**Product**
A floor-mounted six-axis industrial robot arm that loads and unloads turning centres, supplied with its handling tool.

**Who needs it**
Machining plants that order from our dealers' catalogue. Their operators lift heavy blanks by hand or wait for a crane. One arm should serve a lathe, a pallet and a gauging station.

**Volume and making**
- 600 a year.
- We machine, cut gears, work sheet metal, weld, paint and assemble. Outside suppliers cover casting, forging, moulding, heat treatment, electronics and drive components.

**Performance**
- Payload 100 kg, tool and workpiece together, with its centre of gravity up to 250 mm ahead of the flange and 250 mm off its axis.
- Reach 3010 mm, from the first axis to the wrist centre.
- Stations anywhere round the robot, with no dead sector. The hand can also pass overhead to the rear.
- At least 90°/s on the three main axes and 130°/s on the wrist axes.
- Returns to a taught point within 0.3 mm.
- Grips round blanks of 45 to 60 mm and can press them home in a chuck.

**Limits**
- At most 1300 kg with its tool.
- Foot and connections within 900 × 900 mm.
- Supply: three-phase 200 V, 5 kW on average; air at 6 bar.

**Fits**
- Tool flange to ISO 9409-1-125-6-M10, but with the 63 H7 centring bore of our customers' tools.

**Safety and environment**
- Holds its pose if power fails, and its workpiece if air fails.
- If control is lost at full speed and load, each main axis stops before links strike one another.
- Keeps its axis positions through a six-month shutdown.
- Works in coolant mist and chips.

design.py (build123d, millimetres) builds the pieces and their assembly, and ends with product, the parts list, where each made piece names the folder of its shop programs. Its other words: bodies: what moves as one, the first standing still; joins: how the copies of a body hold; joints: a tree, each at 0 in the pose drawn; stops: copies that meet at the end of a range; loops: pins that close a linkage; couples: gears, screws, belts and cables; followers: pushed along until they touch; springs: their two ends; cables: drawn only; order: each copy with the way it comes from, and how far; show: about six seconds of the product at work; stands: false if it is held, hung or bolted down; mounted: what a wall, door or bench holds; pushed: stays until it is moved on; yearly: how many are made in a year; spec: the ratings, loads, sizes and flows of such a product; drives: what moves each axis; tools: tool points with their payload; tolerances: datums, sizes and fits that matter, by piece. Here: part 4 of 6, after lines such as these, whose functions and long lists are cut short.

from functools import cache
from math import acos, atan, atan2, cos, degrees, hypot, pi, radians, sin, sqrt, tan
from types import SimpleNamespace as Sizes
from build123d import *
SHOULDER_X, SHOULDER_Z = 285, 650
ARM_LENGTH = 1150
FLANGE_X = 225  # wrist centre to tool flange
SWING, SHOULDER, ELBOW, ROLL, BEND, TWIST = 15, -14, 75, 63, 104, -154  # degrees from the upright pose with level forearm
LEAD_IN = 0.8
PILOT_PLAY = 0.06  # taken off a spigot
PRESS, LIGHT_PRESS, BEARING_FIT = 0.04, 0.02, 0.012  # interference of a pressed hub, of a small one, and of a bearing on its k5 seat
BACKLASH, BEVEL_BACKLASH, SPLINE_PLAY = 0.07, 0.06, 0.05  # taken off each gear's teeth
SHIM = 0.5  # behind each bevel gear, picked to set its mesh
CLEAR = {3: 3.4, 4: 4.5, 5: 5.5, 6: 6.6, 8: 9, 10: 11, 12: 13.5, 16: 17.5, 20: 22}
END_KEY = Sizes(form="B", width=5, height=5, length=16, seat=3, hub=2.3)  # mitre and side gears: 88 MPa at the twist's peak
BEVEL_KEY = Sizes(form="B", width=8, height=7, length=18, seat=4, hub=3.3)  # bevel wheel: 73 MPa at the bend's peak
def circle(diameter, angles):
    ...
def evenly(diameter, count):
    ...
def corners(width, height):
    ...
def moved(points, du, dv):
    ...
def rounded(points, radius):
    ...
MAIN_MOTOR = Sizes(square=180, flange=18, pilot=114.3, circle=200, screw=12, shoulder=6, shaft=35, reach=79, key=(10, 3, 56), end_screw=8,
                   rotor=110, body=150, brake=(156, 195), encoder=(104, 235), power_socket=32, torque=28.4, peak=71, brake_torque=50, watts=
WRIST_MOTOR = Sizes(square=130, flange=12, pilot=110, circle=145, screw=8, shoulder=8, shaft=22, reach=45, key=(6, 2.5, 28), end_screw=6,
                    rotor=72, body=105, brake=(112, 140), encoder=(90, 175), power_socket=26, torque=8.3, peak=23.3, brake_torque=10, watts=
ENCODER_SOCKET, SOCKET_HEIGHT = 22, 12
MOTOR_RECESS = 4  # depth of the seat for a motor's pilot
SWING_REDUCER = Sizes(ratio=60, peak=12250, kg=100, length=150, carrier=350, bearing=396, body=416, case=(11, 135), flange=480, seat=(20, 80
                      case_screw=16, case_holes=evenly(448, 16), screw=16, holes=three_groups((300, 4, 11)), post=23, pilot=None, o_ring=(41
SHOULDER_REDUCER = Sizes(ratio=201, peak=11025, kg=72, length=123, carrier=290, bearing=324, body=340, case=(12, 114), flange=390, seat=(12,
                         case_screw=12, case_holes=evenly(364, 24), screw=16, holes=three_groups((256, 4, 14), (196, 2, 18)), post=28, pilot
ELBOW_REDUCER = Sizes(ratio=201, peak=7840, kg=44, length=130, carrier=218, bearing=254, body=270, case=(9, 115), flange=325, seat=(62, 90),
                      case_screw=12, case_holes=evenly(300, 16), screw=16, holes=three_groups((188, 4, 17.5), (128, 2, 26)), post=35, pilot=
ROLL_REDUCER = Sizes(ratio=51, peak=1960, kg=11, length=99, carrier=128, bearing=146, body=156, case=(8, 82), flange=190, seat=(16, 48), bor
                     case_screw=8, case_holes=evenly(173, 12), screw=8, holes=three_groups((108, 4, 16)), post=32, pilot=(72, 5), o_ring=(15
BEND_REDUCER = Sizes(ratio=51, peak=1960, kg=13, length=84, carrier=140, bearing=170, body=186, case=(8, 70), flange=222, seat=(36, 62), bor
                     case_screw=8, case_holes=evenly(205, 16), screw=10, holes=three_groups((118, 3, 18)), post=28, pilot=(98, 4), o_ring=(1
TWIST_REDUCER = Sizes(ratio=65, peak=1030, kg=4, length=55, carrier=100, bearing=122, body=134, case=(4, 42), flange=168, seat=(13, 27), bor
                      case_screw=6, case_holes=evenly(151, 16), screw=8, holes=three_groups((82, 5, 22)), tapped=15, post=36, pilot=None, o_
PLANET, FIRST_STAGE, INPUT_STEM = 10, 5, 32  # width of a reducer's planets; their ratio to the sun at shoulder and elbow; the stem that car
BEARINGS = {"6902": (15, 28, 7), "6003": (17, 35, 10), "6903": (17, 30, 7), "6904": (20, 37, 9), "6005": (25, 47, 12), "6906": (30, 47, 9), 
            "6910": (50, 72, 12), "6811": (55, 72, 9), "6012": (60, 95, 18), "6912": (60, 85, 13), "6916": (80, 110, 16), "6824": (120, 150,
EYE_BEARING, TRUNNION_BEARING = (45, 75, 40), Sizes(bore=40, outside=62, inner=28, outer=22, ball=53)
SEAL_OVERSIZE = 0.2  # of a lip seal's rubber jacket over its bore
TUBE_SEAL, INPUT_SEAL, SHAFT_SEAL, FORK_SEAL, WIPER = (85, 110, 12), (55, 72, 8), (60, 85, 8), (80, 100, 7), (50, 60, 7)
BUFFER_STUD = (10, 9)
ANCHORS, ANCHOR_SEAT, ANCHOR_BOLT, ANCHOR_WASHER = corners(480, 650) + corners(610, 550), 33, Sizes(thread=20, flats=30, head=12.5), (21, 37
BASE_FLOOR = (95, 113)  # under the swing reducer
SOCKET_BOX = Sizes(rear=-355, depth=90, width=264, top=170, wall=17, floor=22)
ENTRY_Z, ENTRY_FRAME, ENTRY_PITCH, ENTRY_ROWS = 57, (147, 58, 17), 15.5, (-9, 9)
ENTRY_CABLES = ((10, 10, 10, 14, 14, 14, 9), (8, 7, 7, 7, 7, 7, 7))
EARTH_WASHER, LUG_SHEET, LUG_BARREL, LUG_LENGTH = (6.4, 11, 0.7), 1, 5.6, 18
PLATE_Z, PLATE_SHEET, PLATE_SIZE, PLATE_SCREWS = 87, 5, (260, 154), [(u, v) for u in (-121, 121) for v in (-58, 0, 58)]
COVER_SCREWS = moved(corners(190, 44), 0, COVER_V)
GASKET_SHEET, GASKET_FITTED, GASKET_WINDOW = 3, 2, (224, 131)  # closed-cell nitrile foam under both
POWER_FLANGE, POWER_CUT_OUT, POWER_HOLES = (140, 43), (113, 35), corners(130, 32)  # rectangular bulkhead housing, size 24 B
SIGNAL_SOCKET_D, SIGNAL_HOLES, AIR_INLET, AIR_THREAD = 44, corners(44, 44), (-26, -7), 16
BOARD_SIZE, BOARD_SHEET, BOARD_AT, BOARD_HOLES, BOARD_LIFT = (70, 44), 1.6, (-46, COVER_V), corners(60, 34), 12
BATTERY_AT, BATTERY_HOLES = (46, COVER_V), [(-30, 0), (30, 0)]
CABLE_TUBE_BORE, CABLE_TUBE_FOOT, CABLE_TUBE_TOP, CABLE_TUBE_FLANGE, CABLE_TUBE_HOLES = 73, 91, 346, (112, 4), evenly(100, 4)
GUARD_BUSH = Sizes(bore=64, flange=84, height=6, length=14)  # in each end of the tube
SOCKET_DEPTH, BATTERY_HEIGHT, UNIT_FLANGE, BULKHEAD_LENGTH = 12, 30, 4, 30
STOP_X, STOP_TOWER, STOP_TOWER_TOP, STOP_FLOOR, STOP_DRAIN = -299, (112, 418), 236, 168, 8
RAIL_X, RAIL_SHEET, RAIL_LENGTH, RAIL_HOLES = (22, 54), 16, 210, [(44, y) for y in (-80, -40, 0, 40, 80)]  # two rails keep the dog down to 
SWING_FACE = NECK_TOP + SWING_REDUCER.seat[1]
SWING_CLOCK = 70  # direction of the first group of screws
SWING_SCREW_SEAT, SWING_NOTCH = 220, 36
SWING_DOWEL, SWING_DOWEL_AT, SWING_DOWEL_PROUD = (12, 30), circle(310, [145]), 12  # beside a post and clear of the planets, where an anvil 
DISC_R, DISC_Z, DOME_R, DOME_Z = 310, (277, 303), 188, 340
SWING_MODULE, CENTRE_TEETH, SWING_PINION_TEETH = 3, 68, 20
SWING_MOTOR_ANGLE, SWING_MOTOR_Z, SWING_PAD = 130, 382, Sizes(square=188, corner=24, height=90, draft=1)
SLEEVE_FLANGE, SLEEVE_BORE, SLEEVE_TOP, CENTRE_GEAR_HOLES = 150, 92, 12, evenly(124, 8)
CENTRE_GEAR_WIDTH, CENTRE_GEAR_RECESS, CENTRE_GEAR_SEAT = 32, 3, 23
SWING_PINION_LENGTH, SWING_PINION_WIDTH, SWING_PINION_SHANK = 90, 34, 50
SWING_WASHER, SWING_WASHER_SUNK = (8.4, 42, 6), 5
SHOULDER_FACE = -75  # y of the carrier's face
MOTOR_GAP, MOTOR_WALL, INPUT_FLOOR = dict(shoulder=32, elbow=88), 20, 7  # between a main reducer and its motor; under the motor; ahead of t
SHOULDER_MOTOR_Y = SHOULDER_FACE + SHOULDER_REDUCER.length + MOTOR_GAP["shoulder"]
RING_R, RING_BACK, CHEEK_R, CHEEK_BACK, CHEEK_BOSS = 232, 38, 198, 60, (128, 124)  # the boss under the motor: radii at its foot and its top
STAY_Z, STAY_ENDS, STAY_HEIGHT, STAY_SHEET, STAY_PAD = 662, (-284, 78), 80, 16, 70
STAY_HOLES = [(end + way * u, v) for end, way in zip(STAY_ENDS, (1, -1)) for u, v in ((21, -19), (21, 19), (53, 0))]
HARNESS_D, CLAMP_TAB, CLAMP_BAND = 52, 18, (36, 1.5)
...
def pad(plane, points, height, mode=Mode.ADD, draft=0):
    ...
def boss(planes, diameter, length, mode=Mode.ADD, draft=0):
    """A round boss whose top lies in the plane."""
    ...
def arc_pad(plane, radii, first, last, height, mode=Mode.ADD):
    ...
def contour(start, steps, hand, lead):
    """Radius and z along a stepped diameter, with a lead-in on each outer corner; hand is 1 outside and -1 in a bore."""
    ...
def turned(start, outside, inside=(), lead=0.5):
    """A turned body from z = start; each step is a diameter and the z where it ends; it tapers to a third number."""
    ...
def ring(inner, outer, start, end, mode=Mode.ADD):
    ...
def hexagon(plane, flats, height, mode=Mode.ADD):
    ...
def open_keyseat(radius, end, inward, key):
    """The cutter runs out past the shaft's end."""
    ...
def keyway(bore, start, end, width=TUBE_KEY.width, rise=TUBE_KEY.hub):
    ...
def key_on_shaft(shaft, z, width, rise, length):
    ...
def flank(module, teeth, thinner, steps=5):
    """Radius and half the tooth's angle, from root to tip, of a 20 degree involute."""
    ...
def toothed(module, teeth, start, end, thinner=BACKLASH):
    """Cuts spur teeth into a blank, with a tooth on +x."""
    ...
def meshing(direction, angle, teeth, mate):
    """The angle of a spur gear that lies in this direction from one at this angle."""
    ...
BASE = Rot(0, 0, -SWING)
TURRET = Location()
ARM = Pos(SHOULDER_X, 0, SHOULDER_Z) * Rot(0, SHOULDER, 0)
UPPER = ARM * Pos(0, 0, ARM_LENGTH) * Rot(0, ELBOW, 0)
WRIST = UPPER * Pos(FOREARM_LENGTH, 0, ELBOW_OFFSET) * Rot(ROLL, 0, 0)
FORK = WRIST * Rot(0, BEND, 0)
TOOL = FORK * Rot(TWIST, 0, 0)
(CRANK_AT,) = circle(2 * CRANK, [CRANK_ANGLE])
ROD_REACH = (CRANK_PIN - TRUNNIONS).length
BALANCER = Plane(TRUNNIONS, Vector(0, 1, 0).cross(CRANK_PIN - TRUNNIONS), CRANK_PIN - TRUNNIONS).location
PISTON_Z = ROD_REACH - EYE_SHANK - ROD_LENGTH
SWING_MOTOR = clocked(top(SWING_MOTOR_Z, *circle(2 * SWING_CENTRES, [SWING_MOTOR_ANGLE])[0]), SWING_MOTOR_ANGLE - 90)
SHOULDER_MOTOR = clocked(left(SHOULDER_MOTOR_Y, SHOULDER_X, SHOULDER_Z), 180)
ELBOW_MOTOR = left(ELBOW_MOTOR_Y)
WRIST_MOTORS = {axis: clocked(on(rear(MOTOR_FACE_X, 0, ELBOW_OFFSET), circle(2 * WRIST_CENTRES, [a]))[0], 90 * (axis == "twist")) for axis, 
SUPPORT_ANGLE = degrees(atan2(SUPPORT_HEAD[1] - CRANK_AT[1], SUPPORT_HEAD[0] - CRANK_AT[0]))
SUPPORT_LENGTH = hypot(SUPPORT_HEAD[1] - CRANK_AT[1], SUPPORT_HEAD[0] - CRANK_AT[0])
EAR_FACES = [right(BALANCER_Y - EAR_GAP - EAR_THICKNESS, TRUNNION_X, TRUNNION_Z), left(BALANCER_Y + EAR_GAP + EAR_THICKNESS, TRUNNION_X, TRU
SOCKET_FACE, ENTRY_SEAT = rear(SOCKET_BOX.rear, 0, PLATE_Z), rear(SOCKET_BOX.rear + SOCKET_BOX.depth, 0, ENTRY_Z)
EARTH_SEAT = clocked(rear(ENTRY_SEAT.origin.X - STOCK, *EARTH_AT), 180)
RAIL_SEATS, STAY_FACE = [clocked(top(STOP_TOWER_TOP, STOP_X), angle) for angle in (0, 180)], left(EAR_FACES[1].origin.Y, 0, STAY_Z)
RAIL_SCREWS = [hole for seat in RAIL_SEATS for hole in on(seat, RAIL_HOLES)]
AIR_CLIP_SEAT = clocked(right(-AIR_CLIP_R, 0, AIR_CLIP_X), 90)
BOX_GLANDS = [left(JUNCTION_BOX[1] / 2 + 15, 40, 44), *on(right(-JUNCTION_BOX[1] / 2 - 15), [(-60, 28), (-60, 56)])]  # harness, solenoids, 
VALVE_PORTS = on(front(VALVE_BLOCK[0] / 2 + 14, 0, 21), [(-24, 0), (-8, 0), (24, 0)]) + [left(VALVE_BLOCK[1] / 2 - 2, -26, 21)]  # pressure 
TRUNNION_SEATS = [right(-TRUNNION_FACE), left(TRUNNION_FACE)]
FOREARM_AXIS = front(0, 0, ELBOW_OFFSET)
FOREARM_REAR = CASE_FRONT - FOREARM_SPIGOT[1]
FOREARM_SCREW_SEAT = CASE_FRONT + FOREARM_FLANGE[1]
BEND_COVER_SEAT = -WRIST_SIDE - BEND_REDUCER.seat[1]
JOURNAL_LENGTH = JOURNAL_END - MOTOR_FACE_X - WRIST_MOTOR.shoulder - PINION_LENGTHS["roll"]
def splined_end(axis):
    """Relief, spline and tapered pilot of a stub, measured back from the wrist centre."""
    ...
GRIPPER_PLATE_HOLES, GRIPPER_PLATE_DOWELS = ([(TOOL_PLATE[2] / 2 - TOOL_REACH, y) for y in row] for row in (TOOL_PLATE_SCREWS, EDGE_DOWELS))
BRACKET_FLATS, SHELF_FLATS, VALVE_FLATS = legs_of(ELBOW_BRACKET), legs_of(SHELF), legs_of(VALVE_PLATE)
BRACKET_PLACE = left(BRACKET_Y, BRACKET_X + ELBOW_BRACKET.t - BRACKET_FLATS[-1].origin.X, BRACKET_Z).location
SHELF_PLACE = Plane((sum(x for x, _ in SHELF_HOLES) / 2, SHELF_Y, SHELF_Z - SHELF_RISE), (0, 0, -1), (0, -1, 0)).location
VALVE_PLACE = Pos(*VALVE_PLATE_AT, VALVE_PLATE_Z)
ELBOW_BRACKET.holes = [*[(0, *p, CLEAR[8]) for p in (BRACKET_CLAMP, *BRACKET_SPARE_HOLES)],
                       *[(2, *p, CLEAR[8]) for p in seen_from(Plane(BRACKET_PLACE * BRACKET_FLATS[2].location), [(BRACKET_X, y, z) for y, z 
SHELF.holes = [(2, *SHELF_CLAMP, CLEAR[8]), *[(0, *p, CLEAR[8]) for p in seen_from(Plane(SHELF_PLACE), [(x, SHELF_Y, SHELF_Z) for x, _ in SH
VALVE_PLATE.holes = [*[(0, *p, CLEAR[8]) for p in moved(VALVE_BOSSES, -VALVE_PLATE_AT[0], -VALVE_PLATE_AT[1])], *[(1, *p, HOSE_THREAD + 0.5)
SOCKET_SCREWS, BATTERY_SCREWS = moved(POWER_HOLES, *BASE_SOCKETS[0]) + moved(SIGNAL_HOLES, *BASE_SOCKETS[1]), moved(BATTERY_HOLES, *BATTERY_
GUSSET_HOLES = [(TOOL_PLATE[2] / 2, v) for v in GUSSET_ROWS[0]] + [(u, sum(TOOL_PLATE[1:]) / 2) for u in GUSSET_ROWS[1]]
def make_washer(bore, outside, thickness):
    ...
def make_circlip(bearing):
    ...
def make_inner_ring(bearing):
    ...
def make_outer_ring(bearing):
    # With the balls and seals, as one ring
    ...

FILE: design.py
def make_roller_ring(outer):
    """A ring of the rod eye's bearing, about its middle; the outer one has a groove for grease."""
    # The outer ring with the rollers and seals, as one
    bore, outside, width = EYE_BEARING
    split, track = EYE_SPACER[0] + 1, EYE_SPACER[0] - 3
    with BuildPart() as part:
        if outer:
            ring(split + 0.1, outside, -width / 2, width / 2)
            ring(track + 0.1, split + 1, 4.05 - width / 2, width / 2 - 4.05)
            ring(outside - 2, outside, -2, 2, Mode.SUBTRACT)
        else:
            ring(bore, split, -width / 2, width / 2)
            ring(track, split, 4 - width / 2, width / 2 - 4, Mode.SUBTRACT)
    return part.part


@cache
def make_spherical_ring(outer):
    """A ring of a trunnion's bearing, about its middle."""
    bearing = TRUNNION_BEARING
    with BuildPart() as part:
        if outer:
            ring(0, bearing.outside, -bearing.outer / 2, bearing.outer / 2)
            Sphere(bearing.ball / 2 + 0.03, mode=Mode.SUBTRACT)
        else:
            ring(bearing.bore, bearing.outside, -bearing.inner / 2, bearing.inner / 2)
            Sphere(bearing.ball / 2, mode=Mode.INTERSECT)
    return part.part


@cache
def make_lip_seal(shaft, outside, width):
    """DIN 3760 type A, open toward +z."""
    r, room = shaft / 2, (outside + SEAL_OVERSIZE - shaft) / 2
    case = [(0.93, 0), (1, 0.1), (1, 0.9), (0.93, 1), (0.76, 1), (0.72, 0.95), (0.72, 0.28)]
    lip = [(0.3, 0.28), (0.25, 0.42), (0.36, 0.6), (0.36, 0.88), (0.3, 0.95), (0.23, 0.95), (0, 0.72), (0.205, 0.28), (0.22, 0)]
    with BuildPart() as part:
        spun([(r + a * room, b * width) for a, b in case] + [(r + a * width, b * width) for a, b in lip])
    return part.part


def make_wiper():
    rod, outside, width = WIPER
    with BuildPart() as part:
        spun([(rod / 2 + 2, 0), (outside / 2, 0), (outside / 2, width), (rod / 2 + 2.5, width), (rod / 2 + 1, width + 3), (rod / 2 - 0.3, width + 3), (rod / 2 + 1.2, width - 2)])
    return part.part


@cache
def make_guard_bush():
    """Its flange lies on z = 0, and its neck is drawn at its free size."""
    bush, neck = GUARD_BUSH, CABLE_TUBE_BORE / 2 + 0.4
    with BuildPart() as part:
        spun([(bush.bore / 2, -bush.length, 2), (neck - 1, -bush.length), (neck, 2 - bush.length), (neck, 0), (bush.flange / 2, 0), (bush.flange / 2, bush.height, 1.5),
              (bush.bore / 2, bush.height, 8)])
    return part.part


def make_tube_plug():
    # At its free size
    radius = DRIVE_TUBES["twist"].bore / 2
    with BuildPart() as part:
        spun([(0, -2), (radius + 2, -2), (radius + 2, 0), (radius + 0.7, 0), (radius + 0.7, TUBE_PLUG - 2), (radius - 0.5, TUBE_PLUG), (0, TUBE_PLUG)])
    return part.part


def make_o_ring(bore, cord):
    with BuildPart() as part:
        Torus((bore + cord) / 2, cord / 2)
    return part.part


def make_buffer(buffer):
    """A steel tube between two end plates, with three beads at which it starts to fold."""
    (stud, long), r, (wall, plate) = BUFFER_STUD, buffer.d / 2, (buffer.wall, 3)
    beads = [(r - depth, buffer.length * k / 4 + rise) for k in (1, 2, 3) for depth, rise in ((0, -2), (0.8, 0), (0, 2))]
    with BuildPart() as part:
        spun([(0, -long), (stud / 2, -long), (stud / 2, 0), (r, 0), *beads, (r, buffer.length, 1.5), (0, buffer.length)])
        ring(0, buffer.d - 2 * wall, plate, buffer.length - plate, Mode.SUBTRACT)
        hexagon(top(buffer.length - plate), 6, plate, Mode.SUBTRACT)
    return part.part


def make_sealing_cap(bore, high):
    # At its free size
    r = (bore + SEAL_OVERSIZE) / 2
    with BuildPart() as part:
        spun([(0, high - 2), (r - 2.5, high - 2), (r - 2.5, 0), (r - 0.6, 0), (r, 1), (r, high, 0.8), (0, high)])
    return part.part


# ================================================================ bought: bevel gears, with the cone's tip at the origin
def bevel_teeth(gear, floor):
    """The toothed rim, with its web between the two z of floor, and with a tooth on +x."""
    cone, module = atan(gear.teeth / gear.mate), gear.module
    distance = module * gear.teeth / 2 / sin(cone)
    toe, back_teeth = 1 - gear.face / distance, gear.teeth / cos(cone)

    def at(height, scale=1):  # radius and z, at a height over the pitch cone on the back cone
        return scale * (distance * sin(cone) + height * cos(cone)), scale * (distance * cos(cone) - height * sin(cone))

    spun([(0, floor[0]), (at(-2 * module, toe)[0], floor[0]), at(-2 * module, toe), at(module, toe), at(module),
          at(-2 * module), (at(-2 * module)[0], floor[1]), (0, floor[1])])
    side = [(r - module * back_teeth / 2, a * back_teeth / gear.teeth) for r, a in flank(module, back_teeth, BEVEL_BACKLASH, 4)]
    side.append((1.3 * module, side[-1][1]))
    gap = [*side, *[(height, 2 * pi / gear.teeth - a) for height, a in side[::-1]]]
    ends = [[Vector(r * cos(a), r * sin(a), z) for height, a in gap for r, z in [at(height)]]] * 2
    normal = Vector(sin(cone) * cos(pi / gear.teeth), sin(cone) * sin(pi / gear.teeth), cos(cone))
    wires = [Wire.make_polygon([p * (reach * distance / p.dot(normal)) for p in points]) for points, reach in zip(ends, (toe - 0.03, 1.03))]
    with PolarLocations(0, gear.teeth):
        add(Solid.make_loft(wires, ruled=True), mode=Mode.SUBTRACT)


@cache
def make_mitre_gear():
    with BuildPart() as part:
        bevel_teeth(MITRE, MITRE_WEB)
        ring(0, MITRE_HUB, MITRE_FRONT - HUB_PROUD, MITRE_BACK - SHIM)
        ring(0, MITRE_BORE, MITRE_FRONT - HUB_PROUD, MITRE_BACK, Mode.SUBTRACT)
        keyway(MITRE_BORE, MITRE_FRONT - HUB_PROUD, MITRE_BACK, END_KEY.width, END_KEY.hub)
    return part.part


def make_bevel_pinion():
    _, seat, width = BEARINGS["6903"]
    with BuildPart() as part:
        bevel_teeth(BEND_PINION, (MITRE_BACK + 2, 50))
        spun([(0, 48), (24, 48), (STUB_BODY / 2, 53), (STUB_BODY / 2, STUB_SHOULDER - SHIM), (0, STUB_SHOULDER - SHIM)])
        spun([(0, 0), ((seat - BEARING_FIT) / 2, 0), ((seat - BEARING_FIT) / 2, MITRE_BACK + width), (13, MITRE_BACK + width),
              (13, STUB_FRONT - 1), (STUB_SEAT / 2, STUB_FRONT - 1), (STUB_SEAT / 2, STUB_SHOULDER), (0, STUB_SHOULDER)], mode=Mode.SUBTRACT)
        keyway(STUB_SEAT, STUB_FRONT - 1, STUB_SHOULDER)
    return part.part


def make_bevel_wheel():
    face, back = BEVEL_WHEEL_Y[0] - HUB_PROUD, BEVEL_WHEEL_Y[1] - SHIM
    with BuildPart() as part:
        bevel_teeth(BEND_WHEEL, BEVEL_WHEEL_WEB)
        ring(0, BEVEL_WHEEL_HUB, face, back)
        ring(0, BEVEL_WHEEL_BORE, face, back, Mode.SUBTRACT)
        keyway(BEVEL_WHEEL_BORE, face, back, BEVEL_KEY.width, BEVEL_KEY.hub)
    return part.part


# ================================================================ bought: servomotors, with the shaft toward -z
MOTORS = dict(main=MAIN_MOTOR, wrist=WRIST_MOTOR)


def sockets_of(motor):
    """Where the power plug and the encoder plug seat."""
    return front(motor.square / 2 + 2, 0, motor.body - 32), front(motor.encoder[0] / 2 + 2, 0, (motor.brake[1] + motor.encoder[1]) / 2)


@cache
def make_stator(size):
    motor = MOTORS[size]
    half, journal = motor.square / 2, motor.shaft + 5.1
    cheek = (motor.circle / 2 - 0.75 * motor.screw - 3) * sqrt(2) - half
    with BuildPart() as part:
        pad(Plane.XY, rounded(corners(motor.square, motor.square), motor.screw), motor.flange)
        ring(0, motor.pilot - PILOT_PLAY, 1 - MOTOR_RECESS, 0)
        pad(top(motor.flange), [p for a in range(0, 360, 90) for p in turned_by([(half - 1, -cheek), (half - 1, cheek)], a)], motor.body - motor.flange)
        boss(sockets_of(motor)[0], motor.power_socket + 12, 6)
        boss(sockets_of(motor)[0].offset(SOCKET_HEIGHT), motor.power_socket, SOCKET_HEIGHT)
        ring(0, journal, -MOTOR_RECESS, motor.body, Mode.SUBTRACT)
        ring(0, motor.rotor + 2, motor.flange + 10, motor.body - 16, Mode.SUBTRACT)
        boss(on(top(motor.flange), evenly(motor.circle, 4)), CLEAR[motor.screw], motor.flange, Mode.SUBTRACT)
    return part.part


@cache
def make_rotor(size):
    motor = MOTORS[size]
    width, rise, length = motor.key
    with BuildPart() as part:
        spun([(0, -motor.reach), *contour(-motor.reach, [(motor.shaft - 0.02, -motor.shoulder), (motor.shaft + 5, motor.flange + 10.2),
                                                         (motor.rotor, motor.body - 16.2), (motor.shaft + 5, motor.body),
                                                         (motor.shaft - 5, motor.brake[1]), (10, motor.encoder[1] - 16)], 1, 0.8), (0, motor.encoder[1] - 16)])
        key_on_shaft(motor.shaft, length / 2 + 3 - motor.reach, width, rise, length)
        boss(under(-motor.reach), motor.end_screw, 2.5 * motor.end_screw, Mode.SUBTRACT)
    return part.part


@cache
def make_brake(size):
    motor = MOTORS[size]
    with BuildPart() as part:
        spun([(motor.shaft / 2 - 2, motor.body), (motor.brake[0] / 2, motor.body), (motor.brake[0] / 2, motor.brake[1], 4), (motor.shaft / 2 - 2, motor.brake[1])])
    return part.part


@cache
def make_encoder(size):
    motor = MOTORS[size]
    (diameter, end), start = motor.encoder, motor.brake[1]
    with BuildPart() as part:
        spun([(6, start), (diameter / 2, start), (diameter / 2, end, 5), (0, end), (0, end - 15), (6, end - 15)])
        boss(sockets_of(motor)[1], ENCODER_SOCKET + 6, 8)
        boss(sockets_of(motor)[1].offset(SOCKET_HEIGHT), ENCODER_SOCKET, SOCKET_HEIGHT)
    return part.part


def plug_tail(socket):
    return front(1.5 * socket, 0, socket / 2 + 11)


@cache
def make_angled_plug(socket):
    with BuildPart() as part:
        spun([(0, 0), (socket / 2 + 4, 0), (socket / 2 + 4, SOCKET_HEIGHT), (socket / 2 + 1, SOCKET_HEIGHT), (socket / 2 + 1, socket + 12, 5), (0, socket + 12)])
        boss(plug_tail(socket), 0.7 * socket, 1.5 * socket)
        boss(plug_tail(socket), 0.7 * socket + 4, 10)
        ring(0, socket, 0, SOCKET_HEIGHT + 0.5, Mode.SUBTRACT)
    return part.part


# ================================================================ bought: cycloidal reducers, with the output face at z = 0
REDUCERS = dict(swing=SWING_REDUCER, shoulder=SHOULDER_REDUCER, elbow=ELBOW_REDUCER, roll=ROLL_REDUCER, bend=BEND_REDUCER, twist=TWIST_REDUCER)
for each in REDUCERS.values():
    each.seal, each.race, each.gap = max(4, round(0.06 * each.length)), getattr(each, "race", round(0.14 * each.length)), (each.bearing - each.carrier) / 2
    each.discs = (-each.case[1] + each.race, -each.case[0] - each.seal - each.race)  # between the main bearings
    each.race_seat = each.carrier - round(each.gap / 3)
    each.groove = -each.seat[1] - 1.6 * each.o_ring[1]  # the middle of the O-ring on its rear spigot
    each.sun, each.planets, each.tapped = getattr(each, "sun", each.bore), getattr(each, "planets", -each.length), getattr(each, "tapped", 2 * each.screw + 1)
    each.pockets = each.planets > -each.length
    each.back = -each.length if each.pockets else PLANET + 2 - each.length  # the carrier's rear face
    each.throw, each.cranks = round(each.gap / 12, 1), (each.bore + each.carrier) / 2 if each.input else each.sun * (1 + FIRST_STAGE)
    each.pins = round((each.ratio - 1) * each.sun / (each.cranks - each.sun))
    radii = [hypot(*p) for p in each.holes]
    each.posts = (min(radii) - 0.8 * each.screw, max(radii) + 0.7 * each.screw)
    each.shaft, each.input_bearings = (BEARINGS[each.input][0], (each.back, -4 - BEARINGS[each.input][2])) if each.input else (each.bore, ())
CRANK_ANGLES = (60, 180, 300)


@cache
def make_case(axis):
    r = REDUCERS[axis]
    body, pins = r.body / 2 - PILOT_PLAY / 2, r.bearing - 2 * r.gap / 3
    with BuildPart() as part:
        spun([(r.bearing / 2, -r.case[1]), *contour(-r.case[1], [(2 * body, -r.seat[1]), (r.flange, -r.seat[0]), (2 * body, -r.case[0])], 1, LEAD_IN),
              (r.bearing / 2, -r.case[0])])
        ring(r.o_ring[0], r.body, r.groove - 0.68 * r.o_ring[1], r.groove + 0.68 * r.o_ring[1], Mode.SUBTRACT)
        with BuildSketch(top(r.discs[0])):
            Circle(r.bearing / 2 + 1)
            Circle(pins / 2, mode=Mode.SUBTRACT)
            with PolarLocations(pins / 2, r.pins):
                Circle(r.gap / 5)
        extrude(amount=r.discs[1] - r.discs[0])
        boss(on(top(-r.seat[0]), r.case_holes), r.case_screw if axis == "shoulder" else CLEAR[r.case_screw], r.seat[1] - r.seat[0], Mode.SUBTRACT)
        if axis == "swing":
            with BuildSketch(top(SWING_SCREW_SEAT - SWING_FACE)):
                with PolarLocations(hypot(*r.case_holes[0]) + SWING_NOTCH / 2 + 2, len(r.case_holes), 180 / len(r.case_holes)):
                    SlotOverall(2 * SWING_NOTCH, SWING_NOTCH)
            extrude(amount=SWING_FACE - r.seat[0] - SWING_SCREW_SEAT, mode=Mode.SUBTRACT)
    return part.part


@cache
def make_carrier(axis):
    r = REDUCERS[axis]
    with BuildPart() as part:
        spun([(r.bore / 2 + 0.3, r.back), *contour(r.back, [(r.carrier - PILOT_PLAY, 0)], 1, LEAD_IN), (r.bore / 2 + 0.3, 0)])
        ring(r.race_seat, r.carrier, r.discs[0] - r.race, r.discs[1] + r.race, Mode.SUBTRACT)
        ring(0, r.carrier, *r.discs, Mode.SUBTRACT)
        for group in (0, 120, 240):
            arc_pad(top(r.discs[0]), r.posts, group - r.post, group + r.post, r.discs[1] - r.discs[0])
        boss(on(top(-r.case[0] - r.seal), circle(r.cranks, CRANK_ANGLES)), r.crank, r.length, Mode.SUBTRACT)
        if r.pockets:
            boss(on(Plane.XY, circle(r.cranks, CRANK_ANGLES)), r.cranks - r.sun + 5, 1 - r.planets, Mode.SUBTRACT)
        if r.input:
            bore, outside, width = BEARINGS[r.input]
            ring(0, (bore + outside) / 2, r.back, 0, Mode.SUBTRACT)
            ring(0, outside, r.back, r.back + width + 1, Mode.SUBTRACT)
            ring(0, outside, r.input_bearings[1], r.input_bearings[1] + width, Mode.SUBTRACT)
        if axis == "twist":
            boss(on(Plane.XY, FLANGE_DOWEL_AT), FLANGE_DOWEL[0], FLANGE_DOWEL[1] / 2, Mode.SUBTRACT)
        if axis == "swing":
            boss(on(Plane.XY, SWING_DOWEL_AT), SWING_DOWEL[0], SWING_DOWEL[1] - SWING_DOWEL_PROUD, Mode.SUBTRACT)
        if r.pilot:  # its screws come from behind
            ring(r.pilot[0] - 7, r.pilot[0] - PILOT_PLAY, 0, r.pilot[1])
            boss(on(Plane.XY, r.holes), CLEAR[r.screw], r.length, Mode.SUBTRACT)
        else:
            boss(on(Plane.XY, r.holes), r.screw, r.tapped, Mode.SUBTRACT)
    return part.part


@cache
def make_disc(axis):
    r = REDUCERS[axis]
    crest, lobes, play = r.bearing / 2 - 8 * r.gap / 15 - r.throw - 0.2, r.pins - 1, r.throw + 0.5
    rim = [(crest - r.throw * (1 - cos(k * pi / 2)) * 0.8, k * 90 / lobes) for k in range(4 * lobes)]
    with BuildPart() as part:
        extrude(Face(Wire([Edge.make_spline([Vector(*circle(2 * radius, [angle])[0]) for radius, angle in rim], periodic=True)])),
                (r.discs[1] - r.discs[0]) / 2 - 0.8, dir=(0, 0, 1))
        ring(0, r.shaft + 2 * play, 0, r.length, Mode.SUBTRACT)
        boss(on(top(r.length), circle(r.cranks, CRANK_ANGLES)), r.crank + 2 * r.throw + 2, r.length, Mode.SUBTRACT)
        for group in (0, 120, 240):
            half = r.post + degrees(play / r.posts[0])
            arc_pad(Plane.XY, (r.posts[0] - play, r.posts[1] + play), group - half, group + half, r.length, Mode.SUBTRACT)
    return part.part


@cache
def make_crank(axis):
    # With its planet, whose teeth are left plain
    r = REDUCERS[axis]
    middle = sum(r.discs) / 2
    with BuildPart() as part:
        ring(0, r.crank, -r.length, -r.case[0] - r.seal)
        ring(0, r.cranks - r.sun - 0.6, r.planets, r.planets + PLANET)
        boss([top(r.discs[1], r.throw), top(middle, -r.throw)], r.crank + 2 * r.throw + 2, r.discs[1] - middle)
    return part.part


@cache
def make_main_race(axis, outer):
    r = REDUCERS[axis]
    low, high, lean = r.race_seat / 2, r.bearing / 2, r.gap / 6
    split = (low + high) / 2 + (0.05 if outer else 0)
    edge = high if outer else low
    with BuildPart() as part:
        spun([(edge, 0), (split - lean, 0), (split + lean, r.race), (edge, r.race)])
    return part.part


def make_main_seal(axis):
    r = REDUCERS[axis]
    return make_lip_seal(r.carrier - 0.2 * r.seal, r.bearing + 0.3, r.seal)  # at its free size


INPUT_END_THREADS = dict(swing=(on(top(SLEEVE_TOP), CENTRE_GEAR_HOLES), 8, 14), bend=([top(WRIST_SIDE - BEVEL_WHEEL_Y[0])], 6, 14),
                         twist=([under(SIDE_CENTRES - TWIST_FACE + MITRE_FRONT)], 5, 10))


def sun_end(axis):
    return REDUCERS[axis].planets + PLANET + 1


def make_input_gear(axis):
    r = REDUCERS[axis]
    # The sun gear, then the seats of the floating rear bearing and of the front one, which lies between two collars
    journal = r.input and [(r.bore, r.back - 1), (r.shaft, r.input_bearings[1] - 2), (r.shaft + 4, r.input_bearings[1]), (r.shaft, -4), (r.shaft + 4, -2)]
    with BuildPart() as part:
        if axis == "swing":
            turned(-r.length, [*journal, (r.shaft + 4, SLEEVE_TOP - 10), (SLEEVE_FLANGE - PILOT_PLAY, SLEEVE_TOP)], [(SLEEVE_BORE, SLEEVE_TOP)])
            boss(*INPUT_END_THREADS[axis], Mode.SUBTRACT)
        elif axis == "roll":
            tube, ((plain, _), (outside, _), *_) = DRIVE_TUBES["roll"], splined_end("roll")
            mouth = tube.rear + TUBE_LENGTH - ROLL_FACE
            start = mouth - tube.spline - tube.pilot
            turned(start, [(plain - 3, start + 4, plain), (plain, mouth - tube.spline), (outside, mouth), (plain, -r.length), *journal], [(37, -2)])
            toothed(tube.module, tube.teeth, mouth - tube.spline, mouth, 0)
        elif axis == "bend":
            end, shoulder = (WRIST_SIDE - y for y in BEVEL_WHEEL_Y)
            turned(-r.length, [*journal[:-1], (r.shaft + 4, shoulder), (BEVEL_WHEEL_BORE + LIGHT_PRESS, end)])
            open_keyseat(BEVEL_WHEEL_BORE / 2, end, -1, BEVEL_KEY)
            boss(*INPUT_END_THREADS[axis], Mode.SUBTRACT)
        elif axis == "twist":
            centre = SIDE_CENTRES - TWIST_FACE
            turned(centre + MITRE_FRONT, [(MITRE_BORE + LIGHT_PRESS, centre + MITRE_BACK), *journal])
            open_keyseat(MITRE_BORE / 2, centre + MITRE_FRONT, 1, END_KEY)
            boss(*INPUT_END_THREADS[axis], Mode.SUBTRACT)
        else:
            start, end = (z - MOTOR_GAP[axis] - r.length for z in (MAIN_MOTOR.shoulder, MAIN_MOTOR.reach))
            turned(start, [(r.bore, end + INPUT_FLOOR), *[(INPUT_STEM, r.planets - PLANET)] * r.pockets, (r.sun, sun_end(axis))],
                   [(MAIN_MOTOR.shaft, end + 1), (CLEAR[MAIN_MOTOR.end_screw], sun_end(axis))])
            keyway(MAIN_MOTOR.shaft, start, end + 1, MAIN_MOTOR.key[0], MAIN_MOTOR.key[1] + 0.3)
    return part.part


# ================================================================ bought: sockets, battery, box, valves, clips
def make_power_socket():
    length, width = POWER_CUT_OUT
    with BuildPart() as part:
        pad(Plane.XY, rounded(corners(*POWER_FLANGE), 4), UNIT_FLANGE)
        pad(top(-SOCKET_DEPTH), rounded(corners(length - 2, width - 1), 2), SOCKET_DEPTH)
        pad(top(UNIT_FLANGE), rounded(corners(length + 6, POWER_FLANGE[1]), 4), 25)
        pad(top(12), rounded(corners(length, width + 2), 2), 17, Mode.SUBTRACT)
        for k in range(6):  # its modules
            pad(top(12, 15 * (k - 2.5)), corners(14, width - 4), 14)
        boss(on(top(UNIT_FLANGE), POWER_HOLES), CLEAR[4], UNIT_FLANGE, Mode.SUBTRACT)
    return part.part

def make_signal_socket():
    with BuildPart() as part:
        pad(Plane.XY, rounded(corners(54, 54), 5), UNIT_FLANGE)
        ring(0, SIGNAL_SOCKET_D - 1, -SOCKET_DEPTH, 0)
        ring(0, SIGNAL_SOCKET_D, UNIT_FLANGE, 24)
        ring(0, SIGNAL_SOCKET_D - 6, 8, 24, Mode.SUBTRACT)
        pad(top(8), moved(corners(4, 3), SIGNAL_SOCKET_D / 2 - 3, 0), 14)  # its key
        boss(on(top(20), evenly(26, 10) + evenly(12, 4)), 2.4, 12)
        boss(on(top(UNIT_FLANGE), SIGNAL_HOLES), CLEAR[4], UNIT_FLANGE, Mode.SUBTRACT)
    return part.part


@cache
def make_bulkhead(thread, barrel, bore):
    with BuildPart() as part:
        hexagon(Plane.XY, 1.5 * thread, 8)
        ring(0, thread, -16, 0)
        spun([(0, 8), (barrel / 2, 8), (barrel / 2, BULKHEAD_LENGTH, 2), (0, BULKHEAD_LENGTH)])
        ring(0, bore, -16, BULKHEAD_LENGTH, Mode.SUBTRACT)
    return part.part


ENTRY_HOLES = [(ENTRY_PITCH * (k - 3), v, d) for v, row in zip(ENTRY_ROWS, ENTRY_CABLES) for k, d in enumerate(row)]


def make_cable_entry():
    """Its seat lies on z = 0, and the frame under it."""
    # With its grommets and gasket, as one
    length, width, height = ENTRY_FRAME
    with BuildPart() as part:
        pad(top(-height), rounded(corners(length, width), 6), height)
        for u, v, diameter in ENTRY_HOLES:
            boss(top(0, u, v), diameter, height, Mode.SUBTRACT)
        boss(on(Plane.XY, POWER_HOLES), CLEAR[5], height, Mode.SUBTRACT)
    return part.part


def make_battery():
    with BuildPart() as part:
        pad(Plane.XY, rounded(corners(72, 16), 4), UNIT_FLANGE)
        pad(Plane.XY, rounded(corners(48, 32), 6), BATTERY_HEIGHT)
        boss(on(top(UNIT_FLANGE), BATTERY_HOLES), CLEAR[4], UNIT_FLANGE, Mode.SUBTRACT)
    return part.part


LUG_MOUTH = front(LUG_LENGTH, 0, LUG_BARREL / 2)


def make_earth_lug():
    with BuildPart() as part:
        ring(0, 12, 0, LUG_SHEET)
        pad(Plane.XY, moved(corners(LUG_LENGTH - 4, LUG_BARREL - 1), LUG_LENGTH / 2 - 2, 0), LUG_SHEET)
        boss(LUG_MOUTH, LUG_BARREL, 6)
        ring(0, EARTH_WASHER[0], 0, LUG_SHEET, Mode.SUBTRACT)
    return part.part


def clip_loop(diameter):
    """The middle of the loop, from the screw."""
    return diameter / 2 + CLAMP_TAB, 0, diameter / 2 + 0.5 + CLAMP_BAND[1]


@cache
def make_p_clip(diameter, width=CLAMP_BAND[0]):
    band, (x, _, z) = CLAMP_BAND[1], clip_loop(diameter)
    with BuildPart() as part:
        pad(Plane.XY, [(-11, -12, 4), (x - 2, -width / 2), (x - 2, width / 2), (-11, 12, 4)], 2 * band)
        boss(left(width / 2, x, z), 2 * z, width)
        boss(left(width / 2, x, z), 2 * (z - band), width, Mode.SUBTRACT)
        boss(top(2 * band), CLEAR[8], 2 * band, Mode.SUBTRACT)
    return part.part


def make_junction_box():
    length, width, height = JUNCTION_BOX
    rim = height - BOX_LID
    with BuildPart() as part:
        pad(top(BOX_FOOT), rounded(corners(length, width), 5), rim - BOX_FOOT)
        pad(top(BOX_FOOT + BOX_WALL), rounded(corners(length - 2 * BOX_WALL, width - 2 * BOX_WALL), 2), rim, Mode.SUBTRACT)
        boss(on(top(rim), BOX_LID_SCREWS), 13, rim - BOX_FOOT - 1)
        boss(on(top(BOX_FOOT), JUNCTION_BOX_HOLES), 16, BOX_FOOT)
        pad(top(BOX_FOOT + BOX_WALL), corners(110, 24), 22)  # terminal strip
        boss(BOX_GLANDS, 20, 17)
        boss(on(top(rim), BOX_LID_SCREWS), 4, 12, Mode.SUBTRACT)
        boss(on(top(BOX_FOOT + BOX_WALL), JUNCTION_BOX_HOLES), CLEAR[5], BOX_FOOT + BOX_WALL, Mode.SUBTRACT)
    return part.part


def make_box_lid():
    length, width, _ = JUNCTION_BOX
    with BuildPart() as part:
        pad(Plane.XY, rounded(corners(length, width), 5), BOX_LID)
        fillet(part.faces().sort_by(Axis.Z)[-1].edges(), 2)
        pad(Plane.XY, rounded(corners(length - 30, width - 2 * BOX_WALL), 2), BOX_LID - BOX_WALL, Mode.SUBTRACT)
        boss(on(top(BOX_LID), BOX_LID_SCREWS), 8, 6, Mode.SUBTRACT)
        boss(on(top(BOX_LID), BOX_LID_SCREWS), CLEAR[4], BOX_LID, Mode.SUBTRACT)
    return part.part


JAW_SEATS = [clocked(top(GRIPPER_HEIGHT + SLIDER_HEIGHT, *circle(2 * JAW_OPEN, [angle])[0]), angle) for angle in JAW_ANGLES]
GRIPPER_FLAT = 1.07 * GRIPPER_D / 2 * cos(radians(30))
CHECK_VALVE_SEAT = clocked(Plane.XY, 210).location * front(GRIPPER_FLAT, 0, 24).location
CHECK_VALVE_PORTS = on(top(CHECK_VALVE[2] + 6), [(-12, 0), (12, 0)])


def slider(seat, stroke=0, play=0, mode=Mode.ADD):
    """A slider under its jaw's seat, or the slot in which it runs."""
    for length, width, height in ((76, JAW[1] - 4, SLIDER_HEIGHT + 20), (38, JAW[1] + 4, 8)):
        pad(seat.offset(-SLIDER_HEIGHT - 20 - play), moved(corners(length + stroke, width + 2 * play), (length - stroke) / 2 - 4, 0), height + 2 * play, mode)


@cache
def make_gripper_slider():
    with BuildPart() as part:
        slider(Plane.XY)
        boss(on(top(JAW_SLEEVE[1]), JAW_HOLES), JAW_SLEEVE[0] - LIGHT_PRESS, JAW_SLEEVE[1])
        boss(on(top(JAW_SLEEVE[1]), JAW_HOLES), CLEAR[10], JAW_SLEEVE[1], Mode.SUBTRACT)
        boss(on(Plane.XY, JAW_HOLES), 10, 18, Mode.SUBTRACT)
    return part.part


def make_gripper():
    with BuildPart() as part:
        pad(Plane.XY, rounded(circle(1.07 * GRIPPER_D, range(0, 360, 60)), 30), GRIPPER_HEIGHT)
        ring(0, GRIPPER_PILOT - PILOT_PLAY, -3, 0)
        for seat in JAW_SEATS:
            slider(seat, JAW_STROKE, 0.05, Mode.SUBTRACT)
        for angle in JAW_ANGLES:  # slots for sensors
            for side in (-29, 29):
                pad(clocked(Plane.XY, angle + 60), moved(corners(10, 6), GRIPPER_FLAT, side), GRIPPER_HEIGHT, Mode.SUBTRACT)
        ring(2 * GRIPPER_FLAT - 3, 2 * GRIPPER_D, 54, 56, Mode.SUBTRACT)  # seam under its top
        boss(on(under(0), GRIPPER_HOLES), 10, 18, Mode.SUBTRACT)
    return part.part


def make_check_valve():
    with BuildPart() as part:
        pad(Plane.XY, rounded(corners(*CHECK_VALVE[:2]), 2), CHECK_VALVE[2])
        boss(CHECK_VALVE_PORTS, 12, 6)
    return part.part


def make_blow_gun():
    """It hangs from its coupling, at the origin."""
    with BuildPart() as part:
        spun([(0, 0), (6, 0), (9, -8), (9, -46), (6, -48), (6, -64), (0, -64)])
        pad(right(12), GUN_BODY, 24)
        boss(Plane((63, 0, -288), (0, 1, 0), (1, 0, -2)), 6, 72)
    return part.part


def make_valve_block():
    length, width, height = VALVE_BLOCK
    with BuildPart() as part:
        pad(Plane.XY, rounded(corners(length, width), 3), VALVE_FOOT)
        pad(Plane.XY, corners(length - 2, width - 32), 34)
        for k in range(-2, 3):
            pad(top(34), rounded(moved(corners(length, 12), 0, 13.5 * k), 1), height - 34)
        boss(VALVE_PORTS, 13, 16)
        boss(on(top(VALVE_FOOT), VALVE_BLOCK_HOLES), CLEAR[5], VALVE_FOOT, Mode.SUBTRACT)
    return part.part


# ================================================================ places
FLIP = Rot(180, 0, 0)
FOREARM = UPPER * FOREARM_AXIS.location
ARM_HEAD = ARM * Pos(0, 0, ARM_LENGTH)
PLATE = BASE * front(SOCKET_BOX.rear - GASKET_FITTED - PLATE_SHEET, 0, PLATE_Z).location
COVER, ENTRY = PLATE * Pos(0, 0, -GASKET_FITTED - PLATE_SHEET), BASE * front(*ENTRY_SEAT.origin).location
PLATE_FACE, BOARD = under(0), COVER * Pos(*BOARD_AT, PLATE_SHEET + BOARD_LIFT)
SUPPORT = ARM * clocked(right(SUPPORT_SEAT, *CRANK_AT), SUPPORT_ANGLE).location
CRANK_AXIS = ARM * right(0, *CRANK_AT).location
EYE = BALANCER * Plane((0, 0, ROD_REACH), (0, 0, 1), (0, 1, 0)).location
PISTON = BALANCER * Pos(0, 0, PISTON_Z)
LID = BALANCER * under(SHELL_REAR).location
FLANGE, TOOL_FACE = TOOL * front(TWIST_FACE).location, TOOL * front(FLANGE_X).location
GRIPPER_PLATE = TOOL * Pos(FLANGE_X + TOOL_REACH, 0, TOOL_PLATE[1] / 2)
GRIPPER, GUARD = GRIPPER_PLATE * Pos(0, 0, TOOL_PLATE[2]), GRIPPER_PLATE * under(-STEM_LENGTH).location
JAWS = [GRIPPER * seat.location for seat in JAW_SEATS]
BEND_COVER, GEAR_COVER = FORK * right(BEND_COVER_SEAT).location, FORK * left(HUB_TOP).location
BRACKET, SHELF_AT, VALVES = UPPER * BRACKET_PLACE, ARM * SHELF_PLACE, UPPER * VALVE_PLACE
BOX, VALVE_UNIT = (VALVES * Pos(*at, VALVE_PLATE.t) for at in (JUNCTION_BOX_AT, VALVE_BLOCK_AT))
HOSE_GLANDS = [VALVES * VALVE_FLATS[1].location * Pos(*p, 0) * FLIP for p in HOSE_PORTS]
CLIPS = [SHELF_AT * SHELF_FLATS[2].location * Pos(*SHELF_CLAMP, SHELF.t) * Rot(0, 0, 90), ARM * clocked(right(HEAD_Y[0], *CLAMP_HOLE), 165).location,
         BRACKET * Pos(*BRACKET_CLAMP, ELBOW_BRACKET.t) * Rot(0, 0, 74), top(*CLIP_POST).location]
GUN = ARM * Pos(*GUN_AT) * Rot(0, -SHOULDER, 0) * Rot(0, 0, GUN_TURN) * Rot(0, -GUN_LEAN, 0)
EARTH, LUG = BASE * EARTH_SEAT.location, BASE * EARTH_SEAT.offset(EARTH_WASHER[2]).location
DOG, ANCHOR_SEATS = BASE * Pos(STOP_X, 0, STOP_FLOOR), [BASE * Pos(*p, ANCHOR_SEAT) for p in ANCHORS]
GUSSET_FACES = [right(-TOOL_PLATE[0] / 2 - GUSSET_SHEET, FLANGE_X), left(TOOL_PLATE[0] / 2 + GUSSET_SHEET, FLANGE_X)]
GRIPPER_VALVE = GRIPPER * CHECK_VALVE_SEAT
AIR_CLIPS = [FOREARM * AIR_CLIP_SEAT.location, TOOL * clocked(on(GUSSET_FACES[1], GUSSET_HOLES)[-1], 90).location]

# Each gear's angle follows from the one it meshes with.
SWING_PINION_ANGLE = meshing(SWING_MOTOR_ANGLE, 0, CENTRE_TEETH, SWING_PINION_TEETH)
BEVEL_WHEEL_ANGLE = -ROLL * BEND_PINION.teeth / BEND_WHEEL.teeth + 180 / BEND_WHEEL.teeth
FIRST_CROSS_ANGLE = ROLL + 180 / MITRE.teeth
SECOND_CROSS_ANGLE = meshing(0, FIRST_CROSS_ANGLE + BEND, SIDE_TEETH, SIDE_TEETH)
STUBS = WRIST * clocked(rear(0), -ROLL).location
CROSS_SHAFTS = [WRIST * clocked(left(0), FIRST_CROSS_ANGLE).location, FORK * clocked(left(0, SIDE_CENTRES), SECOND_CROSS_ANGLE).location]
HUBS = [WRIST * left(0).location, FORK * left(0, SIDE_CENTRES).location]
BEVEL_WHEEL = WRIST * clocked(right(0), BEVEL_WHEEL_ANGLE).location
LAST_MITRE = FORK * clocked(front(SIDE_CENTRES), SECOND_CROSS_ANGLE + 180 / MITRE.teeth).location

# A motor's stator and its rotor
MOTOR_AT = dict(swing=(SWING_MOTOR.location, clocked(top(SWING_MOTOR_Z, *tuple(SWING_MOTOR.origin)[:2]), SWING_PINION_ANGLE).location),
                shoulder=(SHOULDER_MOTOR.location, left(SHOULDER_MOTOR_Y, SHOULDER_X, SHOULDER_Z).location), elbow=(UPPER * ELBOW_MOTOR.location,) * 2,
                **{axis: (UPPER * WRIST_MOTORS[axis].location,
                          UPPER * clocked(rear(*WRIST_MOTORS[axis].origin), meshing(MOTOR_ANGLES[axis], 0, WHEEL_TEETH[axis], PINION_TEETH[axis])).location)
                   for axis in ("roll", "bend", "twist")})
AXES, MAIN_AXES, WRIST_AXES = list(MOTOR_AT), list(MOTOR_AT)[:3], list(MOTOR_AT)[3:]
MOTOR_OF = {axis: MAIN_MOTOR if axis in MAIN_AXES else WRIST_MOTOR for axis in AXES}
PINION_AT = {axis: MOTOR_AT[axis][1] * Pos(0, 0, -MOTOR_OF[axis].shoulder - length) for axis, length in dict(swing=SWING_PINION_LENGTH, **PINION_LENGTHS).items()}
SWING_WASHER_AT, JOURNAL = PINION_AT["swing"] * under(SWING_WASHER_SUNK).location, PINION_AT["roll"] * FLIP
PLUG_TURNS = dict(swing=(180, 180), shoulder=(180, 180), elbow=(90, 90), roll=(0, 0), bend=(0, 0), twist=(90, 0))  # power, encoder
PLUG_AT = {axis: [MOTOR_AT[axis][0] * s.location * Rot(0, 0, turn) for s, turn in zip(sockets_of(MOTOR_OF[axis]), PLUG_TURNS[axis])] for axis in AXES}
# A reducer's case, its carrier and its input gear
REDUCER_AT = dict(swing=(BASE * top(SWING_FACE).location, clocked(top(SWING_FACE), SWING_CLOCK).location, top(SWING_FACE).location),
                  shoulder=(right(SHOULDER_FACE, SHOULDER_X, SHOULDER_Z).location, ARM * clocked(right(SHOULDER_FACE), SHOULDER_CLOCK).location,
                            right(SHOULDER_FACE, SHOULDER_X, SHOULDER_Z).location),
                  elbow=(UPPER * right(ELBOW_FACE).location, ARM_HEAD * clocked(right(ELBOW_FACE), ELBOW_CLOCK).location, UPPER * right(ELBOW_FACE).location),
                  roll=(FOREARM * Pos(0, 0, ROLL_FACE), WRIST * front(WRIST_REAR).location, FOREARM * Pos(0, 0, ROLL_FACE)),
                  bend=(FORK * left(-WRIST_SIDE).location, WRIST * left(-WRIST_SIDE).location, BEVEL_WHEEL * under(WRIST_SIDE).location),
                  twist=(FORK * front(TWIST_FACE).location, FLANGE, LAST_MITRE * Pos(0, 0, TWIST_FACE - SIDE_CENTRES)))
BEARING_AT = {"6012": [FOREARM * Pos(0, 0, TUBE_BEARING_X["roll"])], "6008": [FOREARM * Pos(0, 0, TUBE_BEARING_X["bend"])],
              "6005": [FOREARM * Pos(0, 0, TUBE_BEARING_X["twist"])], "6912": [FOREARM * Pos(0, 0, FRONT_BEARING_X)],
              "6902": [JOURNAL * Pos(0, 0, JOURNAL_LENGTH - BEARINGS["6902"][2])],
              "6910": [STUBS * Pos(0, 0, z) for z in (STUB_SHOULDER, STUB_REAR_BEARING)], "6903": [STUBS * Pos(0, 0, MITRE_BACK)],
              "6003": [hub * Pos(0, 0, z) for hub in HUBS for z in HUB_BEARINGS], "6916": [HUBS[0] * Pos(0, 0, FORK_BEARING)]}
TRUNNION_BEARING_AT = [BALANCER * seat.offset(-TRUNNION_BEARING.outer / 2).location for seat in TRUNNION_SEATS]
MITRES = [STUBS, *CROSS_SHAFTS, LAST_MITRE]
MITRE_FACES, BEVEL_WHEEL_FACE = [place * under(MITRE_FRONT - HUB_PROUD).location for place in MITRES], BEVEL_WHEEL * under(BEVEL_WHEEL_Y[0] - HUB_PROUD).location
# DIN 988: bore and outside
MITRE_SHIM, BEVEL_WHEEL_SHIM, BEVEL_PINION_SHIM = (MITRE_BORE, 20), (BEVEL_WHEEL_BORE, 35), (STUB_SEAT, 52)


def seats(frame, planes):
    return [frame * plane.location for plane in planes]


def key_at(shaft, diameter, z):
    return shaft * Plane((diameter / 2, 0, z), (0, 0, 1), (1, 0, 0)).location


def main_races(axis, outer):
    r, place = REDUCERS[axis], REDUCER_AT[axis][not outer]
    return [place * side.location * make_main_race(axis, outer) for side in (top(r.discs[1]), under(r.discs[0]))]


def input_rings(axis, outer):
    r = REDUCERS[axis]
    return [REDUCER_AT[axis][2 - outer] * Pos(0, 0, z) * (make_outer_ring if outer else make_inner_ring)(r.input) for z in r.input_bearings]


def wheel_seal(axis):
    return FOREARM * under(WHEEL_SEAL_X[axis] + WHEEL_SEALS[axis][2]).location * make_lip_seal(*WHEEL_SEALS[axis])


def tube_circlip(axis):
    return FOREARM * under(TUBE_BEARING_X[axis]).location * make_circlip(DRIVE_TUBES[axis].bearing)


def shim(shaft, sizes, shoulder):
    return shaft * Pos(0, 0, shoulder - SHIM) * make_washer(sizes[0] + PILOT_PLAY, sizes[1], SHIM)


def main_seal(axis):
    return REDUCER_AT[axis][0] * under(-REDUCERS[axis].case[0]).location * make_main_seal(axis)


def o_ring(axis):
    return REDUCER_AT[axis][0] * Pos(0, 0, REDUCERS[axis].groove) * make_o_ring(*REDUCERS[axis].o_ring)


def discs(axis):
    r = REDUCERS[axis]
    return [REDUCER_AT[axis][1] * Pos(x, 0, z) * make_disc(axis) for x, z in ((r.throw, sum(r.discs) / 2 + 0.6), (-r.throw, r.discs[0] + 0.2))]


def cranks(axis):
    return [REDUCER_AT[axis][1] * Pos(*p) * make_crank(axis) for p in circle(REDUCERS[axis].cranks, CRANK_ANGLES)]


def motor_screws(axis):
    return seats(MOTOR_AT[axis][0], on(top(MOTOR_OF[axis].flange), evenly(MOTOR_OF[axis].circle, 4)))


def case_screws(axis, z=None):
    return seats(REDUCER_AT[axis][0], on(top(z or -REDUCERS[axis].seat[0]), REDUCERS[axis].case_holes))


def carrier_screws(axis, plane):
    return seats(REDUCER_AT[axis][1], on(plane, REDUCERS[axis].holes))


def end_screw(axis):
    if axis == "swing":
        return [SWING_WASHER_AT * Pos(0, 0, SWING_WASHER[2])]
    if axis in WRIST_AXES:
        return [PINION_AT[axis] * FLIP * Pos(0, 0, JOURNAL_LENGTH if axis == "roll" else PINION_WASHER[2])]
    return [REDUCER_AT[axis][2] * Pos(0, 0, sun_end(axis))]


SCREWS = {  # thread, length, the body that carries them, their seats
    "Swing case screw": (16, 50, "base", case_screws("swing", SWING_SCREW_SEAT - SWING_FACE)),
    "Connector plate screw": (6, 16, "base", seats(PLATE, on(PLATE_FACE, PLATE_SCREWS))),
    "Battery cover screw": (5, 12, "base", seats(COVER, on(PLATE_FACE, COVER_SCREWS))),
    "Socket screw": (4, 8, "base", seats(PLATE, on(PLATE_FACE.offset(UNIT_FLANGE), SOCKET_SCREWS))),
    "Battery screw": (4, 8, "base", seats(COVER, on(top(PLATE_SHEET + UNIT_FLANGE), BATTERY_SCREWS))),
    "Standoff screw": (3, 10, "base", seats(COVER, on(PLATE_FACE, moved(BOARD_HOLES, *BOARD_AT)))),
    "Board screw": (3, 6, "base", seats(BOARD, on(top(BOARD_SHEET), BOARD_HOLES))),
    "Cable tube screw, thread lock": (5, 12, "base", seats(BASE, on(top(BASE_FLOOR[1] + CABLE_TUBE_FLANGE[1]), CABLE_TUBE_HOLES))),
    "Earth screw": (6, 12, "base", [LUG * Pos(0, 0, LUG_SHEET)]),
    "Cable entry screw": (5, 25, "base", seats(BASE, on(ENTRY_SEAT.offset(ENTRY_FRAME[2]), POWER_HOLES))),
    "Stop rail screw": (12, 40, "base", seats(BASE, [hole.offset(RAIL_SHEET) for hole in RAIL_SCREWS])),
    "Stay screw": (16, 40, "turret", seats(TURRET, on(STAY_FACE.offset(STAY_SHEET), STAY_HOLES))),
    "Turret clip screw, thread lock": (8, 16, "turret", [CLIPS[3] * Pos(0, 0, 2 * CLAMP_BAND[1])]),
    "Centre gear screw": (8, 30, "swing input", seats(REDUCER_AT["swing"][2], on(top(SLEEVE_TOP - CENTRE_GEAR_RECESS + CENTRE_GEAR_SEAT), CENTRE_GEAR_HOLES))),
    "Turret screw": (16, 90, "turret", carrier_screws("swing", top(DOME_Z - 2 - SWING_FACE))),
    "Swing motor screw": (12, 35, "turret", motor_screws("swing")),
    "Swing end screw": (8, 35, "swing rotor", end_screw("swing")),

    "Shoulder case screw": (12, 90, "turret", seats(TURRET, on(left(CHEEK_BACK, SHOULDER_X, SHOULDER_Z), SHOULDER_REDUCER.case_holes))),
    "Shoulder motor screw": (12, 35, "turret", motor_screws("shoulder")),
    "Shoulder end screw": (8, 80, "shoulder rotor", end_screw("shoulder")),
    "Arm hub screw": (16, 60, "arm", carrier_screws("shoulder", top(SHOULDER_FACE - POCKET_FLOOR))),
    "Arm head screw": (16, 60, "arm", carrier_screws("elbow", top(ELBOW_FACE - HEAD_FLOOR))),
    "Crank pin screw, thread lock": (12, 30, "arm", seats(CRANK_AXIS, on(top(PIN_FLANGE[1] - PIN_SUNK - PIN_SEAT), PIN_SCREWS))),
    "Pin support screw": (12, 30, "arm", seats(SUPPORT, on(top(SUPPORT_THICKNESS - SUPPORT_SUNK, SUPPORT_LENGTH), SUPPORT_SCREWS))),
    "Lid screw": (10, 35, "balancer", seats(LID, on(top(LID_THICKNESS), LID_HOLES))),
    "Near trunnion screw": (8, 25, "turret", seats(TURRET, on(EAR_FACES[0].offset(TRUNNION_FLANGE[1]), TRUNNION_HOLES))),
    "Far trunnion screw": (8, 25, "turret", seats(TURRET, on(EAR_FACES[1].offset(TRUNNION_FLANGE[1]), TRUNNION_HOLES))),
    "Elbow case screw": (12, 50, "elbow", case_screws("elbow")),
    "Elbow motor screw": (12, 35, "elbow", motor_screws("elbow")),
    "Elbow end screw": (8, 35, "elbow rotor", end_screw("elbow")),
    "Forearm screw": (10, 40, "elbow", seats(FOREARM, on(top(FOREARM_SCREW_SEAT + FOREARM_WASHER[2]), FOREARM_HOLES))),
    "Retainer screw, thread lock": (5, 20, "elbow", seats(FOREARM, on(under(FOREARM_REAR - RETAINER_LENGTH), RETAINER_HOLES))),
    "Wrist motor screw": (8, 25, "elbow", [seat for axis in WRIST_AXES for seat in motor_screws(axis)]),
    "Roll end screw": (6, 90, "roll rotor", end_screw("roll")),
    "Bend end screw": (6, 40, "bend rotor", end_screw("bend")),
    "Twist end screw": (6, 16, "twist rotor", end_screw("twist")),
    "Roll case screw": (8, 50, "elbow", case_screws("roll")),
    "Roll carrier screw": (8, 100, "wrist", carrier_screws("roll", under(ROLL_REDUCER.back))),
    "Bend carrier screw": (10, 90, "wrist", carrier_screws("bend", under(BEND_REDUCER.back))),
    "Bend cover screw": (8, 55, "fork", seats(BEND_COVER, on(top(BEND_COVER_FLANGE), BEND_REDUCER.case_holes))),
    "First hub screw": (6, 50, "wrist", seats(HUBS[0], on(top(HUB_SCREW_SEAT), HUB_HOLES))),
    "Second hub screw": (6, 50, "fork", seats(HUBS[1], on(top(HUB_SCREW_SEAT), HUB_HOLES))),
    "First side gear screw, thread lock": (5, 10, "first cross shaft", [CROSS_SHAFTS[0] * Pos(0, 0, SIDE_GEAR_Y[1] + SIDE_WASHER[2])]),
    "Second side gear screw, thread lock": (5, 10, "second cross shaft", [CROSS_SHAFTS[1] * Pos(0, 0, SIDE_GEAR_Y[1] + SIDE_WASHER[2])]),
    "Mitre screw, thread lock": (5, 10, "mitres", [face * Pos(0, 0, SIDE_WASHER[2]) for face in MITRE_FACES]),
    "Bevel wheel screw, thread lock": (6, 16, "bend input", [BEVEL_WHEEL_FACE * Pos(0, 0, PINION_WASHER[2])]),
    "Gear cover screw": (6, 25, "fork", seats(GEAR_COVER, on(top(12), SIDE_SCREWS))),
    "Twist case screw": (6, 30, "fork", case_screws("twist")),
    "Flange screw": (8, 25, "flange", carrier_screws("twist", top(FLANGE_X - TWIST_FACE - FLANGE_SCREW_SUNK))),
    "Tool screw": (10, 25, "flange", seats(TOOL_FACE, on(top(TOOL_PLATE[2] - 10), TOOL_HOLES))),
    "Gripper plate screw": (8, 25, "flange", seats(GRIPPER, on(top(-9), GRIPPER_PLATE_HOLES + STEM_HOLES))),
    "Near gusset screw": (8, 25, "flange", seats(TOOL, on(GUSSET_FACES[0], GUSSET_HOLES))),
    "Far gusset screw": (8, 25, "flange", seats(TOOL, on(GUSSET_FACES[1], GUSSET_HOLES[:-1]))),
    "Tool clip screw, thread lock": (8, 25, "flange", [AIR_CLIPS[1] * Pos(0, 0, 2 * CLAMP_BAND[1])]),
    "Forearm clip screw, thread lock": (8, 16, "elbow", [AIR_CLIPS[0] * Pos(0, 0, 2 * CLAMP_BAND[1])]),
    "Gripper screw": (10, 35, "flange", seats(GRIPPER_PLATE, on(under(0), GRIPPER_HOLES))),
    "Jaw screw": (10, 40, "jaws", seats(GRIPPER, [hole for seat in JAW_SEATS for hole in on(seat.offset(JAW_FOOT - 11), JAW_HOLES)])),
    "Nose screw": (8, 35, "flange", seats(GUARD, on(top(TOOL_DISC_SHEET + TOOL_NOSE_FLOOR), STEM_HOLES))),
    "Nose plate screw, thread lock": (4, 16, "flange", seats(GUARD, on(top(TOOL_DISC_SHEET + TOOL_NOSE_LENGTH + NOSE_PLATE - NOSE_PLATE_SUNK), NOSE_PLATE_HOLES))),
    "Shelf screw, thread lock": (8, 16, "arm", seats(ARM, on(right(SHELF_Y - SHELF.t, 0, SHELF_Z), SHELF_HOLES))),
    "Lower clip screw": (8, 20, "arm", [CLIPS[0] * Pos(0, 0, 2 * CLAMP_BAND[1])]),
    "Upper clip screw, thread lock": (8, 16, "arm", [CLIPS[1] * Pos(0, 0, 2 * CLAMP_BAND[1])]),
    "Elbow clip screw": (8, 20, "elbow", [CLIPS[2] * under(-ELBOW_BRACKET.t).location]),
    "Bracket screw, thread lock": (8, 20, "elbow", seats(UPPER, on(front(BRACKET_X + ELBOW_BRACKET.t), BRACKET_SCREWS))),
    "Valve plate screw, thread lock": (8, 20, "elbow", seats(UPPER, on(top(VALVE_PLATE_Z + VALVE_PLATE.t), VALVE_BOSSES))),
    "Box screw": (5, 20, "elbow", seats(BOX, on(top(BOX_FOOT + BOX_WALL), JUNCTION_BOX_HOLES))),
    "Box lid screw": (4, 16, "elbow", seats(BOX, on(top(JUNCTION_BOX[2] - 6), BOX_LID_SCREWS))),
    "Valve block screw": (5, 12, "elbow", seats(VALVE_UNIT, on(top(VALVE_FOOT), VALVE_BLOCK_HOLES))),
}
